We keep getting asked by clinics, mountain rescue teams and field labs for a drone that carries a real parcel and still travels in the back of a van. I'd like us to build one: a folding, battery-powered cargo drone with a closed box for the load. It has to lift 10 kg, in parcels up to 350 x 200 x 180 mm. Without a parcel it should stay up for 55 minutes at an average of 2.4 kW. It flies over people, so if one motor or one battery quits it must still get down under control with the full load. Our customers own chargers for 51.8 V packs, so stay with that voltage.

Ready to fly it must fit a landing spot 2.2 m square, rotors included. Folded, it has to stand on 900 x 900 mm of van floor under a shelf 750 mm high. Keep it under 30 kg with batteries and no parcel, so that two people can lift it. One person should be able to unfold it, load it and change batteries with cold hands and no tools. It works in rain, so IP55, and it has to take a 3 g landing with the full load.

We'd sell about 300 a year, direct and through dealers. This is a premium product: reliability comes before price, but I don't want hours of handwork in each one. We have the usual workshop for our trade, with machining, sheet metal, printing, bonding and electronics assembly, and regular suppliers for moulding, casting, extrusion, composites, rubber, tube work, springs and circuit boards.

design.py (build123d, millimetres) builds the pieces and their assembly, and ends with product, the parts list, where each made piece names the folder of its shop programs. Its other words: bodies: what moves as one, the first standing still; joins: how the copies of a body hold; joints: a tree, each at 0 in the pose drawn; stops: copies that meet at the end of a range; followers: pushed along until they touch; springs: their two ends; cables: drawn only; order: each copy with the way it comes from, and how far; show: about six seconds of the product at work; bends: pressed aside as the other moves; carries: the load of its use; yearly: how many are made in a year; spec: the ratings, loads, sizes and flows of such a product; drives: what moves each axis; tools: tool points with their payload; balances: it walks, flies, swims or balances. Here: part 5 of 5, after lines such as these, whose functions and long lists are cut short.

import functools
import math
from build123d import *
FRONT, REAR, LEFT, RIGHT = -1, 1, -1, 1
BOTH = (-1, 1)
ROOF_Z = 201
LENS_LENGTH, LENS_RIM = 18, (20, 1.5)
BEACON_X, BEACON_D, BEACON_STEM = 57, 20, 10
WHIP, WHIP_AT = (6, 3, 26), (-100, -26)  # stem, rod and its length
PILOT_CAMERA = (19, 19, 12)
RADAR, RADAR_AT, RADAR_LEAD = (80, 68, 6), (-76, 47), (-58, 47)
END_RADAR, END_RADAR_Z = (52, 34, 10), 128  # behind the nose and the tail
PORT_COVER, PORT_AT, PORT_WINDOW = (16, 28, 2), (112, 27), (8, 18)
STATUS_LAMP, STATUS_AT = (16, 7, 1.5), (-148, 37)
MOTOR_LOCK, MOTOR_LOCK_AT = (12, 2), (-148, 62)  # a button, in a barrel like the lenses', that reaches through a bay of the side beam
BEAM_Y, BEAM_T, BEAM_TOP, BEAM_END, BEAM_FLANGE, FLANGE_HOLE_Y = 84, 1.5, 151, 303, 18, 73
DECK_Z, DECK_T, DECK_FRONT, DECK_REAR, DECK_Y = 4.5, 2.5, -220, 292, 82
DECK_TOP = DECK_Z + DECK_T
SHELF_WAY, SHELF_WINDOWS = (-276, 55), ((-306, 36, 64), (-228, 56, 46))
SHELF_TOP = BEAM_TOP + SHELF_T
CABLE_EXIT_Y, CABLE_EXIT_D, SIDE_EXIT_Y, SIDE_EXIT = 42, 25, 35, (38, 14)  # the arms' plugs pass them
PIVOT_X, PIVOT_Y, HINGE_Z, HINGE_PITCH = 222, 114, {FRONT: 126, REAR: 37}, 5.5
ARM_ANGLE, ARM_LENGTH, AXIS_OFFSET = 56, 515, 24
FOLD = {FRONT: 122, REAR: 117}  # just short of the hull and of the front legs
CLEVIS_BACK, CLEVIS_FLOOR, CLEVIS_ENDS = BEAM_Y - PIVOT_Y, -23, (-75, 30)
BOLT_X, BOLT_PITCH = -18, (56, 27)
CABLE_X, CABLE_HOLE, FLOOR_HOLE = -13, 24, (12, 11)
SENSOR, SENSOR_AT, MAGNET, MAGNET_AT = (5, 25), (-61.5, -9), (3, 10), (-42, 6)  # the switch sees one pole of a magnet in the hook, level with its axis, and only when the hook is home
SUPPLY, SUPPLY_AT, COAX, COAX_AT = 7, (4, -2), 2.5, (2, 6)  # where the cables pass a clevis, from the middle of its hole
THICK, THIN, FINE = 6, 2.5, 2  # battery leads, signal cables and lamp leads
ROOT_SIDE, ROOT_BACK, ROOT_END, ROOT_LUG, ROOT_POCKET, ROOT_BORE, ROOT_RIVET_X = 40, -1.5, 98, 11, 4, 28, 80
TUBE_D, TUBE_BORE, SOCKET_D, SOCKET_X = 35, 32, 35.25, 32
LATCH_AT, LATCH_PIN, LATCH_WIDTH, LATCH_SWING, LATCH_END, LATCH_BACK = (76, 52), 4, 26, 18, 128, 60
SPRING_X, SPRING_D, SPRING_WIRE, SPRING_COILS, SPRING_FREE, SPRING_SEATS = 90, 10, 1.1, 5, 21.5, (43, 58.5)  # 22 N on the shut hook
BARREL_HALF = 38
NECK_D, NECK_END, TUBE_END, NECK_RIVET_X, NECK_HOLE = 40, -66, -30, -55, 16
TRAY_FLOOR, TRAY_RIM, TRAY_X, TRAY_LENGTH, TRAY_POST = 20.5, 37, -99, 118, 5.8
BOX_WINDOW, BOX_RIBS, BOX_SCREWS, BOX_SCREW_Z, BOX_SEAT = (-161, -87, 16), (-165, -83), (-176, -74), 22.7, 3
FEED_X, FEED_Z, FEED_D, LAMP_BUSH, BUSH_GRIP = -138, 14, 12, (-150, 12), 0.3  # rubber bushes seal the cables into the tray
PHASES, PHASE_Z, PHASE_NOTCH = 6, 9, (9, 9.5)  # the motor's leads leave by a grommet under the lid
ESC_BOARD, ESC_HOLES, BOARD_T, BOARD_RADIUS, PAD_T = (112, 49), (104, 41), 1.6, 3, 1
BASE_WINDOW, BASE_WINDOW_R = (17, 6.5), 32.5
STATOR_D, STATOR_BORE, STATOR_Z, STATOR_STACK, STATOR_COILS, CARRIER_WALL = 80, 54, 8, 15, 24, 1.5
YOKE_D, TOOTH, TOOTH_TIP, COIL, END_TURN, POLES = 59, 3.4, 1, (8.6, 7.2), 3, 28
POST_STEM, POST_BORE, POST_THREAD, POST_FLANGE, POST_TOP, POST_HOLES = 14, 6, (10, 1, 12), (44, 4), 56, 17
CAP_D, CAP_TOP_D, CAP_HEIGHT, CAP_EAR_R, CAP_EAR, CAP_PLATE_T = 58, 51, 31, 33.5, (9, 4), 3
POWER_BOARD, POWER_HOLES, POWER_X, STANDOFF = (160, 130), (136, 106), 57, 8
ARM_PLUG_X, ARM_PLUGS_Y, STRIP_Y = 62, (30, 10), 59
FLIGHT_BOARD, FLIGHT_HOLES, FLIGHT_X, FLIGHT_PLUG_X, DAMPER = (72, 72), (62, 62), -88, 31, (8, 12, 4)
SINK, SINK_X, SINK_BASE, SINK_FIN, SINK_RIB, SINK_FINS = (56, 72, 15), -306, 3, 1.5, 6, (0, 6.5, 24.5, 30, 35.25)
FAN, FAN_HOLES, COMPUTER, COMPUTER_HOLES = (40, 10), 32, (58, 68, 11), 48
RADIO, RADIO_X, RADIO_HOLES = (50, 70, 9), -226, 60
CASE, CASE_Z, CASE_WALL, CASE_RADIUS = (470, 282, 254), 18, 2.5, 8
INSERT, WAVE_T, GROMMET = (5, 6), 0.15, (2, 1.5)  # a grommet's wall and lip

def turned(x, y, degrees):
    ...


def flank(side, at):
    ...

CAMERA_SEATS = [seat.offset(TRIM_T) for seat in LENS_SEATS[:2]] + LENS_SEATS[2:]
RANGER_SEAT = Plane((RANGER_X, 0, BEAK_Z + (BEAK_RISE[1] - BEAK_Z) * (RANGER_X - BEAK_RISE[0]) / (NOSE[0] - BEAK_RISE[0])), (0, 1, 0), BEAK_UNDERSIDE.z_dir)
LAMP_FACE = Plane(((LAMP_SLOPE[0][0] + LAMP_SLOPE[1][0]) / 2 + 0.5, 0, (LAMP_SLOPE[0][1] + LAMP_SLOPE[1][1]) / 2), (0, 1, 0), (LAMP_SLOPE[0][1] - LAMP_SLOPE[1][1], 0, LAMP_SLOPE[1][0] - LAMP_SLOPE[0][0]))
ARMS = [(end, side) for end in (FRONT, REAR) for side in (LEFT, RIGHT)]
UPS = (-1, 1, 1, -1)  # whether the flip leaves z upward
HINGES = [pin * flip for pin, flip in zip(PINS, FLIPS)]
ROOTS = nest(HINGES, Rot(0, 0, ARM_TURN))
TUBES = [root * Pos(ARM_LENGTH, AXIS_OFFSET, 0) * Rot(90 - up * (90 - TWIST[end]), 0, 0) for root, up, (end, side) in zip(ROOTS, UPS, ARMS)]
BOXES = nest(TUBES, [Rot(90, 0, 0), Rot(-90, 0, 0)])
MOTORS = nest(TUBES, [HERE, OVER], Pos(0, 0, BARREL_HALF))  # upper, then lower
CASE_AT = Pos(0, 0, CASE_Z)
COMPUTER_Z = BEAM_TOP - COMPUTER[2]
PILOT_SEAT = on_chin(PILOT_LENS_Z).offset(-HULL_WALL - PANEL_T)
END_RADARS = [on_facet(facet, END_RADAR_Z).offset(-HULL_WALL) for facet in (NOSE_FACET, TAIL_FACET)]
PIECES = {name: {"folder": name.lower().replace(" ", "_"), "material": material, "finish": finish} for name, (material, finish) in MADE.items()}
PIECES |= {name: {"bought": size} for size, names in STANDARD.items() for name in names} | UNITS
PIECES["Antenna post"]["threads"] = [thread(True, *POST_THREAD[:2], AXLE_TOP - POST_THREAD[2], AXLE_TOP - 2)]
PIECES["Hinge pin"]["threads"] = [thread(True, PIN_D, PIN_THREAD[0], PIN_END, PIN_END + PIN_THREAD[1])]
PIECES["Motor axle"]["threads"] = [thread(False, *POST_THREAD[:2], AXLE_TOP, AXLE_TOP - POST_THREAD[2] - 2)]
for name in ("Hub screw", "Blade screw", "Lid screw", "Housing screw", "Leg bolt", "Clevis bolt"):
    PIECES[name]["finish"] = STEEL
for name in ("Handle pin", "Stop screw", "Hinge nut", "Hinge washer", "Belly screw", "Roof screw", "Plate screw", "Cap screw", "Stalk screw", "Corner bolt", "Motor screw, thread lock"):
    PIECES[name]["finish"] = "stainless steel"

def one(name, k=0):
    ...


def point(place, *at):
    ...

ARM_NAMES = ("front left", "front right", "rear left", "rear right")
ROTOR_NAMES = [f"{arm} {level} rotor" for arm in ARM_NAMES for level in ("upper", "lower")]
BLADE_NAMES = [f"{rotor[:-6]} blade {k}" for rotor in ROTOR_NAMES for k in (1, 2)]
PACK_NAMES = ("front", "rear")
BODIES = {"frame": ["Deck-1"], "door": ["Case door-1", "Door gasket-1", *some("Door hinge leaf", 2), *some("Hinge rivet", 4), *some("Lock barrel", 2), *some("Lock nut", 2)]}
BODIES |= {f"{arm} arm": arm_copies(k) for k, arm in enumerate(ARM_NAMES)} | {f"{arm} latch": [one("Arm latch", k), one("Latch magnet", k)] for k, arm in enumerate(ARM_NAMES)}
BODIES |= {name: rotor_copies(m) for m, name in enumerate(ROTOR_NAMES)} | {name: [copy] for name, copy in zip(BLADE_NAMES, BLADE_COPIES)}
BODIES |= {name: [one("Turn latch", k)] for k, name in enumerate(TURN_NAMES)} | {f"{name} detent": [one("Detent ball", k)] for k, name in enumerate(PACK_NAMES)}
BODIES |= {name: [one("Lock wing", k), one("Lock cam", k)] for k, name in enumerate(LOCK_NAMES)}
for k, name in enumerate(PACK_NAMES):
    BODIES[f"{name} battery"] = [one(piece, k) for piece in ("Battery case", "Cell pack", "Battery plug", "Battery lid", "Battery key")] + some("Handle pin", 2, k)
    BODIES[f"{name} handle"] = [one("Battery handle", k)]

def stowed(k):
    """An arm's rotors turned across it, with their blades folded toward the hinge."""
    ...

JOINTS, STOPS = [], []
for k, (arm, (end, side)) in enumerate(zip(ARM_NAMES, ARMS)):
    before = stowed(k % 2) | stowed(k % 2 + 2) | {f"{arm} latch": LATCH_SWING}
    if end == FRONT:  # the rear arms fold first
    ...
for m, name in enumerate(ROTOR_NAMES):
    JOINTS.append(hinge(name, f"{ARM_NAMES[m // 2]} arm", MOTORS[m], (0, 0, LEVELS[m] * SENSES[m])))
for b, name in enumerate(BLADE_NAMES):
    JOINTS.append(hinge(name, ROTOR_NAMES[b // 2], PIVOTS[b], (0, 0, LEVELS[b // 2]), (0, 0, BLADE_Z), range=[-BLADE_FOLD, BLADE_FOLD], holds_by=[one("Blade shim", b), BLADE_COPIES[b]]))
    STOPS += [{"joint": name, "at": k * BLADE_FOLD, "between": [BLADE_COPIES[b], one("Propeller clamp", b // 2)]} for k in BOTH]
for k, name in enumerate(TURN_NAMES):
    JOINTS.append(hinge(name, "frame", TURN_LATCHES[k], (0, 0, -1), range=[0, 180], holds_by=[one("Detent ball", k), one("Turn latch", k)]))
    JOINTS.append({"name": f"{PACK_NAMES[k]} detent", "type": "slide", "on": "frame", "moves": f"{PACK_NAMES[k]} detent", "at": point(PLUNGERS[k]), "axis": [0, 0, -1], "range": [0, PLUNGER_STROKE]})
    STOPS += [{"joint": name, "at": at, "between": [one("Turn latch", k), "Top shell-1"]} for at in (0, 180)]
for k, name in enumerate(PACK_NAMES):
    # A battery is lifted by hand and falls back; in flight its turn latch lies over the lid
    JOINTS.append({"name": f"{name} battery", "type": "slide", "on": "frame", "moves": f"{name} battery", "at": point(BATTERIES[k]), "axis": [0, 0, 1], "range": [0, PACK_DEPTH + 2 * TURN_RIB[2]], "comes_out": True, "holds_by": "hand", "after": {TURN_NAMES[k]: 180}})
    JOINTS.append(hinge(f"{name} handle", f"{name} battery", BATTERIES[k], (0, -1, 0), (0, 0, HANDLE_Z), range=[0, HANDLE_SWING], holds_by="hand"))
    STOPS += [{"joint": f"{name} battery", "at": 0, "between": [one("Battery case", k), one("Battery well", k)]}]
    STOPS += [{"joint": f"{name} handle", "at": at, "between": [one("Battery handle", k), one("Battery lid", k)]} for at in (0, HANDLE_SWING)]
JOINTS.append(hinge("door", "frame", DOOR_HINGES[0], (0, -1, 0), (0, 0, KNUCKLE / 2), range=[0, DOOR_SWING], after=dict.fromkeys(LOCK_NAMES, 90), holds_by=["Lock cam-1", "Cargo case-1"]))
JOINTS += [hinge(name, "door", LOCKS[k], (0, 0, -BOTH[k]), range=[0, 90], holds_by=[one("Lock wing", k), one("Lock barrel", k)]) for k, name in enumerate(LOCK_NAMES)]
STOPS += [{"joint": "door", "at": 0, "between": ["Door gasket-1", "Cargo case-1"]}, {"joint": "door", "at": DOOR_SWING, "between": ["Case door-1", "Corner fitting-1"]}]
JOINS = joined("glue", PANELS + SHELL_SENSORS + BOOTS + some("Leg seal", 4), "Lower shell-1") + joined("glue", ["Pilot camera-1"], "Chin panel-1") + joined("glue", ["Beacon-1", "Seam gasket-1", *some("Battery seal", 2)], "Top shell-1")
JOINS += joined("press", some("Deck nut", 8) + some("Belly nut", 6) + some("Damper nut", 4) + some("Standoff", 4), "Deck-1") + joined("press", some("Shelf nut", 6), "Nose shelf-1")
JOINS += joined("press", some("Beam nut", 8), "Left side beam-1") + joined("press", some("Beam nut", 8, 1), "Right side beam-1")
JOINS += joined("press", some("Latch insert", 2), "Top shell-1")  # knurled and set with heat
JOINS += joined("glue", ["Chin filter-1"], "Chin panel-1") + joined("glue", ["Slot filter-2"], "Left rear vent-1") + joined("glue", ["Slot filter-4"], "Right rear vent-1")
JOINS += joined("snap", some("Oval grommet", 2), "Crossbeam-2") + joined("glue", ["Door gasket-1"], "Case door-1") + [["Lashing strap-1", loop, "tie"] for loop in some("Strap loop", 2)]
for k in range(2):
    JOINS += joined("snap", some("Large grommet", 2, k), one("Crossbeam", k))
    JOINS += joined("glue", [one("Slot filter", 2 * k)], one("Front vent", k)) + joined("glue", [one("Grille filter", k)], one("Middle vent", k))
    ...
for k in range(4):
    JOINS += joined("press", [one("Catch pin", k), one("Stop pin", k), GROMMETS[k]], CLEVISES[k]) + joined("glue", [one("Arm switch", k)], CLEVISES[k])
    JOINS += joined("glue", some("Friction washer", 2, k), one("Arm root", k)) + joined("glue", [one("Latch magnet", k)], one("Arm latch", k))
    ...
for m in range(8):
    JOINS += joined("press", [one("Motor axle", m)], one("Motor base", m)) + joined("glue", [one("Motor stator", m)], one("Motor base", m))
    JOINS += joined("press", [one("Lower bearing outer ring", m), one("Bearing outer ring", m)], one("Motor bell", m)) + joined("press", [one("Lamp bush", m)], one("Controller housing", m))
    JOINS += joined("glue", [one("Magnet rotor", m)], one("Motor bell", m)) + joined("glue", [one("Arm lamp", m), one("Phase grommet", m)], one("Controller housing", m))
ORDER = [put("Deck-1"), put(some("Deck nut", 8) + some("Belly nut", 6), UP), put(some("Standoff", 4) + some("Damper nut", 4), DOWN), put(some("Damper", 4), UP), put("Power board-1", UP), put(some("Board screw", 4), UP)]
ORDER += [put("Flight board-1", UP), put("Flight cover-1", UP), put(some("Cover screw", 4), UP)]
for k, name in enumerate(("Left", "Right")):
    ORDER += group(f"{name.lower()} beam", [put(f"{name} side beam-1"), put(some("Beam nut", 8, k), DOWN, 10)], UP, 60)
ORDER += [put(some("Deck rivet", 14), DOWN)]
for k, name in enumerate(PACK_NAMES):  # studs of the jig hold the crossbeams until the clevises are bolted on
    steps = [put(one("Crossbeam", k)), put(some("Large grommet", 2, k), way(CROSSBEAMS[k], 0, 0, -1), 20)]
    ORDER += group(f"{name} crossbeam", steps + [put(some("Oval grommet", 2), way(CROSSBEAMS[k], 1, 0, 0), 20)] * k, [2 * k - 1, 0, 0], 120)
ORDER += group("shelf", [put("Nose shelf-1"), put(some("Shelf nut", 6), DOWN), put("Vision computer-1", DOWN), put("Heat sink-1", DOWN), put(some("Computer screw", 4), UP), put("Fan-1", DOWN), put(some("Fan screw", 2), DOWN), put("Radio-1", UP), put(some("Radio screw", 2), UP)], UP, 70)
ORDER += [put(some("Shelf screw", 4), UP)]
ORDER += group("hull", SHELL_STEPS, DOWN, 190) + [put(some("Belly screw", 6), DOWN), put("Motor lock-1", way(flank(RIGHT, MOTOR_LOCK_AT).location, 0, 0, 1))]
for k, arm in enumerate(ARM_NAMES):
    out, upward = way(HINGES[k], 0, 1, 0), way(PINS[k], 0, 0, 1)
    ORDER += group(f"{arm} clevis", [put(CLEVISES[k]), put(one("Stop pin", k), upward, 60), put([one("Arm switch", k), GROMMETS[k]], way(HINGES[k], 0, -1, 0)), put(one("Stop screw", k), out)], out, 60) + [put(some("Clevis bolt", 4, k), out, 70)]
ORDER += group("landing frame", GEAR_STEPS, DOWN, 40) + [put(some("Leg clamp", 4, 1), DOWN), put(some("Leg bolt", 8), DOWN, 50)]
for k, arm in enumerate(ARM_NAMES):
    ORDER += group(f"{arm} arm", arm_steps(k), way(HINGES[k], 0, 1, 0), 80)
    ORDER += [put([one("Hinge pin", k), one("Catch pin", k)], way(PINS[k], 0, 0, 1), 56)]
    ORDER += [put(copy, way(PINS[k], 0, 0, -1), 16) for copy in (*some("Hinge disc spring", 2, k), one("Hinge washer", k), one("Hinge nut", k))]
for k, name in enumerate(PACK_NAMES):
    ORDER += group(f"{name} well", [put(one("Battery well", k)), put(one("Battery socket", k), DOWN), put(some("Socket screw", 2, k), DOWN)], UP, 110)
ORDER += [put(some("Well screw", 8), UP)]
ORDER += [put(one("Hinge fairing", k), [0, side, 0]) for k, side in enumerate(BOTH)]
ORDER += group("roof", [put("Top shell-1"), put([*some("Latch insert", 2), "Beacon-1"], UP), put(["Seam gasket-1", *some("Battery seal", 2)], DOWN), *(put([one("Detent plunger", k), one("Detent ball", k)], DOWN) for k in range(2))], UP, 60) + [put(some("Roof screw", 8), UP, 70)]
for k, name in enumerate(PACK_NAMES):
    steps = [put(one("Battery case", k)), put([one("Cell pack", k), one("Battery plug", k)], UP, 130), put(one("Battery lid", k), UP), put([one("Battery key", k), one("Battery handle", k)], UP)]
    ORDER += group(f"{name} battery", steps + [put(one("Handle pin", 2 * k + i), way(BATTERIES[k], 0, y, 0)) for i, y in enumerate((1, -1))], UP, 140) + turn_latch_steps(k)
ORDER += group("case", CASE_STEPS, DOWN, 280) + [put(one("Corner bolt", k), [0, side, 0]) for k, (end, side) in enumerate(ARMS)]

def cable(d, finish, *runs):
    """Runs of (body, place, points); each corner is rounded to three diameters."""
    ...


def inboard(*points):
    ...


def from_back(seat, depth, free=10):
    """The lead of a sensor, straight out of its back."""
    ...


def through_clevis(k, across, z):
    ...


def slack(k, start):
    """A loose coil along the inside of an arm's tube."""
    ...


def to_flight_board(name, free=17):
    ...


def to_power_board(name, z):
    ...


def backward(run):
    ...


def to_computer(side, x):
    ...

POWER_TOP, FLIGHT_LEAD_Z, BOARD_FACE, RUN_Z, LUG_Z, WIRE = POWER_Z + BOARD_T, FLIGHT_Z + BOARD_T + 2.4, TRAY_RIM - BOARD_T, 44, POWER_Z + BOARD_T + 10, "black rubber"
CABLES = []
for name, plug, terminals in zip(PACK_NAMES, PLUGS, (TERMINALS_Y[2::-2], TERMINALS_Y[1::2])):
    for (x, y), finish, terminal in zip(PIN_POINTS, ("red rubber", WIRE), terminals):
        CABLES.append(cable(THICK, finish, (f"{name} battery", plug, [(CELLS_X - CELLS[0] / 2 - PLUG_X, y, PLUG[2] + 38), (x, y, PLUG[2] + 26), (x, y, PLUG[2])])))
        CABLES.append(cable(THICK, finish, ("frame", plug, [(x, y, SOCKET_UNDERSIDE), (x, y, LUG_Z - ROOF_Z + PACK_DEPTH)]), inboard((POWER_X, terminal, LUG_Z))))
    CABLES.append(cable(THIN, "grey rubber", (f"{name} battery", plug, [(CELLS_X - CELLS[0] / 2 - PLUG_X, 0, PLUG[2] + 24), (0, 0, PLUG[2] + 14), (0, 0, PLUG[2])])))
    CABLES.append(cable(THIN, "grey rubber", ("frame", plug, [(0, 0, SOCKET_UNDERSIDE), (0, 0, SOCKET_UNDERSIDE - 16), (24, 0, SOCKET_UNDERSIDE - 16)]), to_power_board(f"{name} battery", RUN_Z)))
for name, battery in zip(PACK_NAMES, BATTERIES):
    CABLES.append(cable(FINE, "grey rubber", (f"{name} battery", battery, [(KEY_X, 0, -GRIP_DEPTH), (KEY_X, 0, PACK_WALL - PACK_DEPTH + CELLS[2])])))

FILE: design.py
for k, ((end, side), up) in enumerate(zip(ARMS, UPS)):
    arm, plug_x, exit_y = f"{ARM_NAMES[k]} arm", POWER_X + end * ARM_PLUG_X, CABLE_EXIT_Y - PIVOT_Y
    for i, (plug_y, aside) in enumerate(zip(ARM_PLUGS_Y, (1, -1))):
        across, low = aside * SUPPLY_AT[0], up * SUPPLY_AT[1]
        if end == FRONT:
            y, x = side * (CABLE_EXIT_Y + across), -PIVOT_X + BOLT_X + across
            start = [inboard((plug_x, side * plug_y, POWER_TOP), (plug_x, side * plug_y, RUN_Z), (FLIGHT_X, y, RUN_Z), (x + 7, y, RUN_Z)), ("frame", HINGES[k], [(BOLT_X + across, exit_y, low), (CABLE_X + across, CLEVIS_BACK - 6, low)])]
        else:
            y = SIDE_EXIT_Y + aside * (SIDE_EXIT[0] / 2 - GROMMET[0] - SUPPLY + 1)
            start = [inboard((plug_x, side * plug_y, POWER_TOP), (plug_x, side * plug_y, HINGE_Z[REAR] + 2)), ("frame", HINGES[k], [(CLEVIS_ENDS[1] + 20, y - PIVOT_Y, 0), (CABLE_X + across, y - PIVOT_Y, 0), (CABLE_X + across, CLEVIS_BACK - 6, low)])]
        box = BOXES[2 * k + (up * aside > 0)]
        CABLES.append(cable(SUPPLY, WIRE, *start, through_clevis(k, across, low), (arm, ROOTS[k], [(SOCKET_X, AXIS_OFFSET - across, low)]), slack(k, 90 + 90 * aside), (arm, box, [(FEED_X, 2, -4.5), (FEED_X, -1, BOARD_FACE)])))
    if end == FRONT:
        for m, aside, top in ((2 * k, 1, POST_TOP + CAP_PLATE_T), (2 * k + 1, -1, POST_TOP - POST_FLANGE[1])):
            across, high, y = aside * COAX_AT[0], up * COAX_AT[1], side * (SHELF_WAY[1] + 2 * aside)
            radio = inboard((RADIO_X + 8 * aside, side * RADIO[1] / 2, SHELF_TOP + 4), (RADIO_X + 8 * aside, y, SHELF_TOP + 4), (SHELF_WAY[0] - 8, y, SHELF_TOP + 4), (SHELF_WAY[0] - 8, y, 95))
            beam = ("frame", HINGES[k], [(BOLT_X + across, exit_y - 8, -30 * up), (BOLT_X + across, exit_y - 8, high), (CABLE_X + across, CLEVIS_BACK - 6, high)])
            CABLES.append(cable(COAX, "grey rubber", radio, beam, through_clevis(k, across, high), (arm, ROOTS[k], [(SOCKET_X, AXIS_OFFSET - across, high), (ROOT_RIVET_X, AXIS_OFFSET - across, 9 * up)]), slack(k, up * (90 + 10 * aside)), (arm, TUBES[k], [(FEED_X + 20, across, 9), (NECK_END, across, 2)]), (arm, MOTORS[m], [(0, 0, -BARREL_HALF), (0, 0, top)])))
    tail = [(SENSOR_AT[0], SENSOR_AT[1] - SENSOR[1], 0), (SENSOR_AT[0], CLEVIS_BACK - 20, 0)]
    onward = [(-250, side * 40, 66), (-200, side * 18, 30)] if end == FRONT else [(280, side * 62, 69), (190, side * 62, 69), (150, side * 74, 30), (-30, side * 74, 30)]
    CABLES.append(cable(THIN, "grey rubber", ("frame", HINGES[k], tail), inboard(*onward), to_flight_board(ARM_NAMES[k], 22)))
for m, box in enumerate(BOXES):
    arm, lying = f"{ARM_NAMES[m // 2]} arm", BOARD_FACE - PHASES / 2
    window = turned(BASE_WINDOW_R, 0, -129)
    CABLES.append(cable(PHASES, WIRE, (arm, box, [(TRAY_X + ESC_BOARD[0] / 2 - 8, PHASE_Z, lying), (window[0] + 1, PHASE_Z, lying)]), (arm, MOTORS[m], [(*turned(BASE_WINDOW_R - 0.5, 0, -129), STATOR_Z - END_TURN)])))
    under = TRAY_FLOOR - 2 * FINE
    CABLES.append(cable(FINE, "grey rubber", (arm, box, [(*LAMP_BUSH, BOARD_FACE), (*LAMP_BUSH, under), (BOX_RIBS[0] - 12, LAMP_BUSH[1], under), (BOX_RIBS[0] - 30, 0, TRAY_FLOOR), (LAMP_FACE.origin.X, 0, TRAY_FLOOR), (LAMP_FACE.origin.X, 0, LAMP_FACE.origin.Z)])))
COMPUTER_NOSE = SINK_X - COMPUTER[0] / 2
for k, (side, name) in enumerate(zip(BOTH, ("left", "right"))):
    CABLES += [
        cable(THIN, WIRE, from_back(CAMERA_SEATS[k], LENS_LENGTH), inboard((COMPUTER_NOSE - 16, side * 24, COMPUTER_Z + 5), (COMPUTER_NOSE, side * 24, COMPUTER_Z + 5))),
        cable(THIN, WIRE, from_back(CAMERA_SEATS[k + 2], LENS_LENGTH), inboard((BEAM_END + 10, side * 72, 84), (-200, side * 72, 84), (-260, side * 56, 84), (SINK_X + 16, side * 46, 100)), to_computer(side, 16)),
        cable(THIN, WIRE, from_back(flank(side, RADAR_LEAD), 0, 30), inboard((-34, side * 40, 54)), to_power_board(f"{name} radar", 54)),
    ]

CABLES += [
    cable(4, WIRE, backward(to_power_board("computer", 62)), inboard((-240, 52, 62), (SINK_X + 8, 50, 112), (SINK_X + 4, 50, COMPUTER_Z + 5), (SINK_X + 4, COMPUTER[1] / 2, COMPUTER_Z + 5))),
    cable(3, WIRE, backward(to_power_board("flight", 36)), inboard((-18, -44, 36)), to_flight_board("power")),
    cable(3, "grey rubber", backward(to_power_board("throttles", 52)), inboard((-14, -20, 52)), to_flight_board("throttles")),
    cable(THIN, WIRE, backward(to_flight_board("computer")), inboard((-200, 0, 66), (-262, -30, 84), (SINK_X + 8, -46, 104)), to_computer(LEFT, 8)),
    cable(THIN, WIRE, inboard((RADIO_X - RADIO[0] / 2, -20, SHELF_TOP + 5), (SHELF_WAY[0] + 6, -20, SHELF_TOP + 5), (SHELF_WAY[0] - 4, -48, SHELF_TOP + 14), (SHELF_WAY[0] - 4, -48, 98), (-250, -16, 72), (-200, -5, 44)), to_flight_board("radio")),
    cable(THIN, WIRE, from_back(END_RADARS[0], END_RADAR[2]), inboard((COMPUTER_NOSE - 12, 0, COMPUTER_Z + 5), (COMPUTER_NOSE, 0, COMPUTER_Z + 5))),
    cable(THIN, WIRE, from_back(END_RADARS[1], END_RADAR[2], 20), inboard((BEAM_END + 10, 0, 68), (150, 0, 68)), to_power_board("tail radar", 54)),
    cable(THIN, WIRE, from_back(RANGER_SEAT, LENS_LENGTH), inboard((COMPUTER_NOSE - 14, 12, COMPUTER_Z - 8), (COMPUTER_NOSE - 14, 12, COMPUTER_Z + 5), (COMPUTER_NOSE, 12, COMPUTER_Z + 5))),
    cable(THIN, WIRE, from_back(PILOT_SEAT, PILOT_CAMERA[2], 14), inboard((-236, 0, 76), (-270, 26, 92), (SINK_X - 6, 46, 106)), to_computer(RIGHT, -6)),
    cable(FINE, "red rubber", inboard((SINK_X, -FAN[0] / 2, COMPUTER_Z - SINK[2] - 3), (SINK_X, -46, COMPUTER_Z - SINK[2] - 3)), to_computer(LEFT, 0)),
    cable(THIN, WIRE, inboard((BEACON_X, 0, ROOF_Z - 8), (BEACON_X, 0, 176), (BEACON_X, -52, 158), (BEACON_X, -52, 132), (BEACON_X, 52, 112), (BEACON_X, 52, 62)), to_power_board("beacon", 50)),
    cable(THIN, WIRE, inboard((PORT_AT[0], -BEAM_Y - 5, PORT_AT[1] + PORT_WINDOW[1] / 2 - 0.5), (PORT_AT[0] + 8, -BEAM_Y - 5, 50), (PORT_AT[0] + 8, -70, 50), (-20, -70, 62), (-76, -70, 34)), to_flight_board("port", 28)),
    cable(FINE, WIRE, from_back(flank(LEFT, STATUS_AT), 0, 30), to_flight_board("lamp", 24)),
    cable(THIN, WIRE, from_back(flank(RIGHT, MOTOR_LOCK_AT), LENS_LENGTH), to_flight_board("motor lock", 24)),
    cable(FINE, "grey rubber", inboard((*WHIP_AT, DECK_Z), (*WHIP_AT, DECK_TOP + 3.7), (WHIP_AT[0] + 4, -BEAM_Y + 28, DECK_TOP + 3.7)), to_flight_board("aerial", 25)),
]

SPIN = 1440
SHOW = [
    {"move": dict.fromkeys(ROTOR_NAMES, SPIN), "seconds": 3, "steady": True},
    {"move": {name: value + SPIN for k in range(4) for name, value in stowed(k).items() if name in ROTOR_NAMES}, "seconds": 0.4},
    {"move": {name: value for k in range(4) for name, value in stowed(k).items() if name in BLADE_NAMES} | {f"{arm} latch": LATCH_SWING for arm in ARM_NAMES}, "seconds": 0.8},
    {"move": {f"{arm} arm": FOLD[REAR] for arm in ARM_NAMES[2:]}, "seconds": 1},
    {"move": {f"{arm} arm": FOLD[FRONT] for arm in ARM_NAMES[:2]}, "seconds": 1},
]

product = {
    "name": "Folding cargo drone, coaxial octocopter with payload box",
    "yearly": 300,
    "pieces": PIECES,
    "bodies": BODIES,
    "joins": JOINS,
    "joints": JOINTS,
    "stops": STOPS,
    "followers": [{"joint": f"{name} detent", "between": [one("Detent ball", k), one("Turn latch", k)], "toward": -1} for k, name in enumerate(PACK_NAMES)],
    "bends": [[one("Battery seal", k), one(piece, k)] for k in range(2) for piece in ("Battery lid", "Battery case")],
    "springs": [{"copy": one("Latch spring", k), "from": [f"{arm} arm", point(ROOTS[k], SPRING_X, SPRING_SEATS[0], 0)], "to": [f"{arm} latch", point(ROOTS[k], SPRING_X, SPRING_SEATS[1], 0)]} for k, arm in enumerate(ARM_NAMES)],
    "drives": [{"joint": name, "by": [one("Motor stator", m), one("Magnet rotor", m)], "rated": 3, "peak": 5, "speed": 15600} for m, name in enumerate(ROTOR_NAMES)],
    "tools": [{"on": "Cargo case-1", "at": point(CASE_AT, 0, 0, CASE_WALL), "payload_kg": 10}],
    "carries": [{"on": ["Cargo case-1"], "newtons": 100}],
    "balances": True,
    "cables": CABLES,
    "order": ORDER,
    "show": SHOW,
    # Against rain the boards are also varnished, which is not drawn
    "spec": {"grams": 23000, "volts": 51.8, "watts": 2400, "run_hours": 0.92, "ip": 55},
}
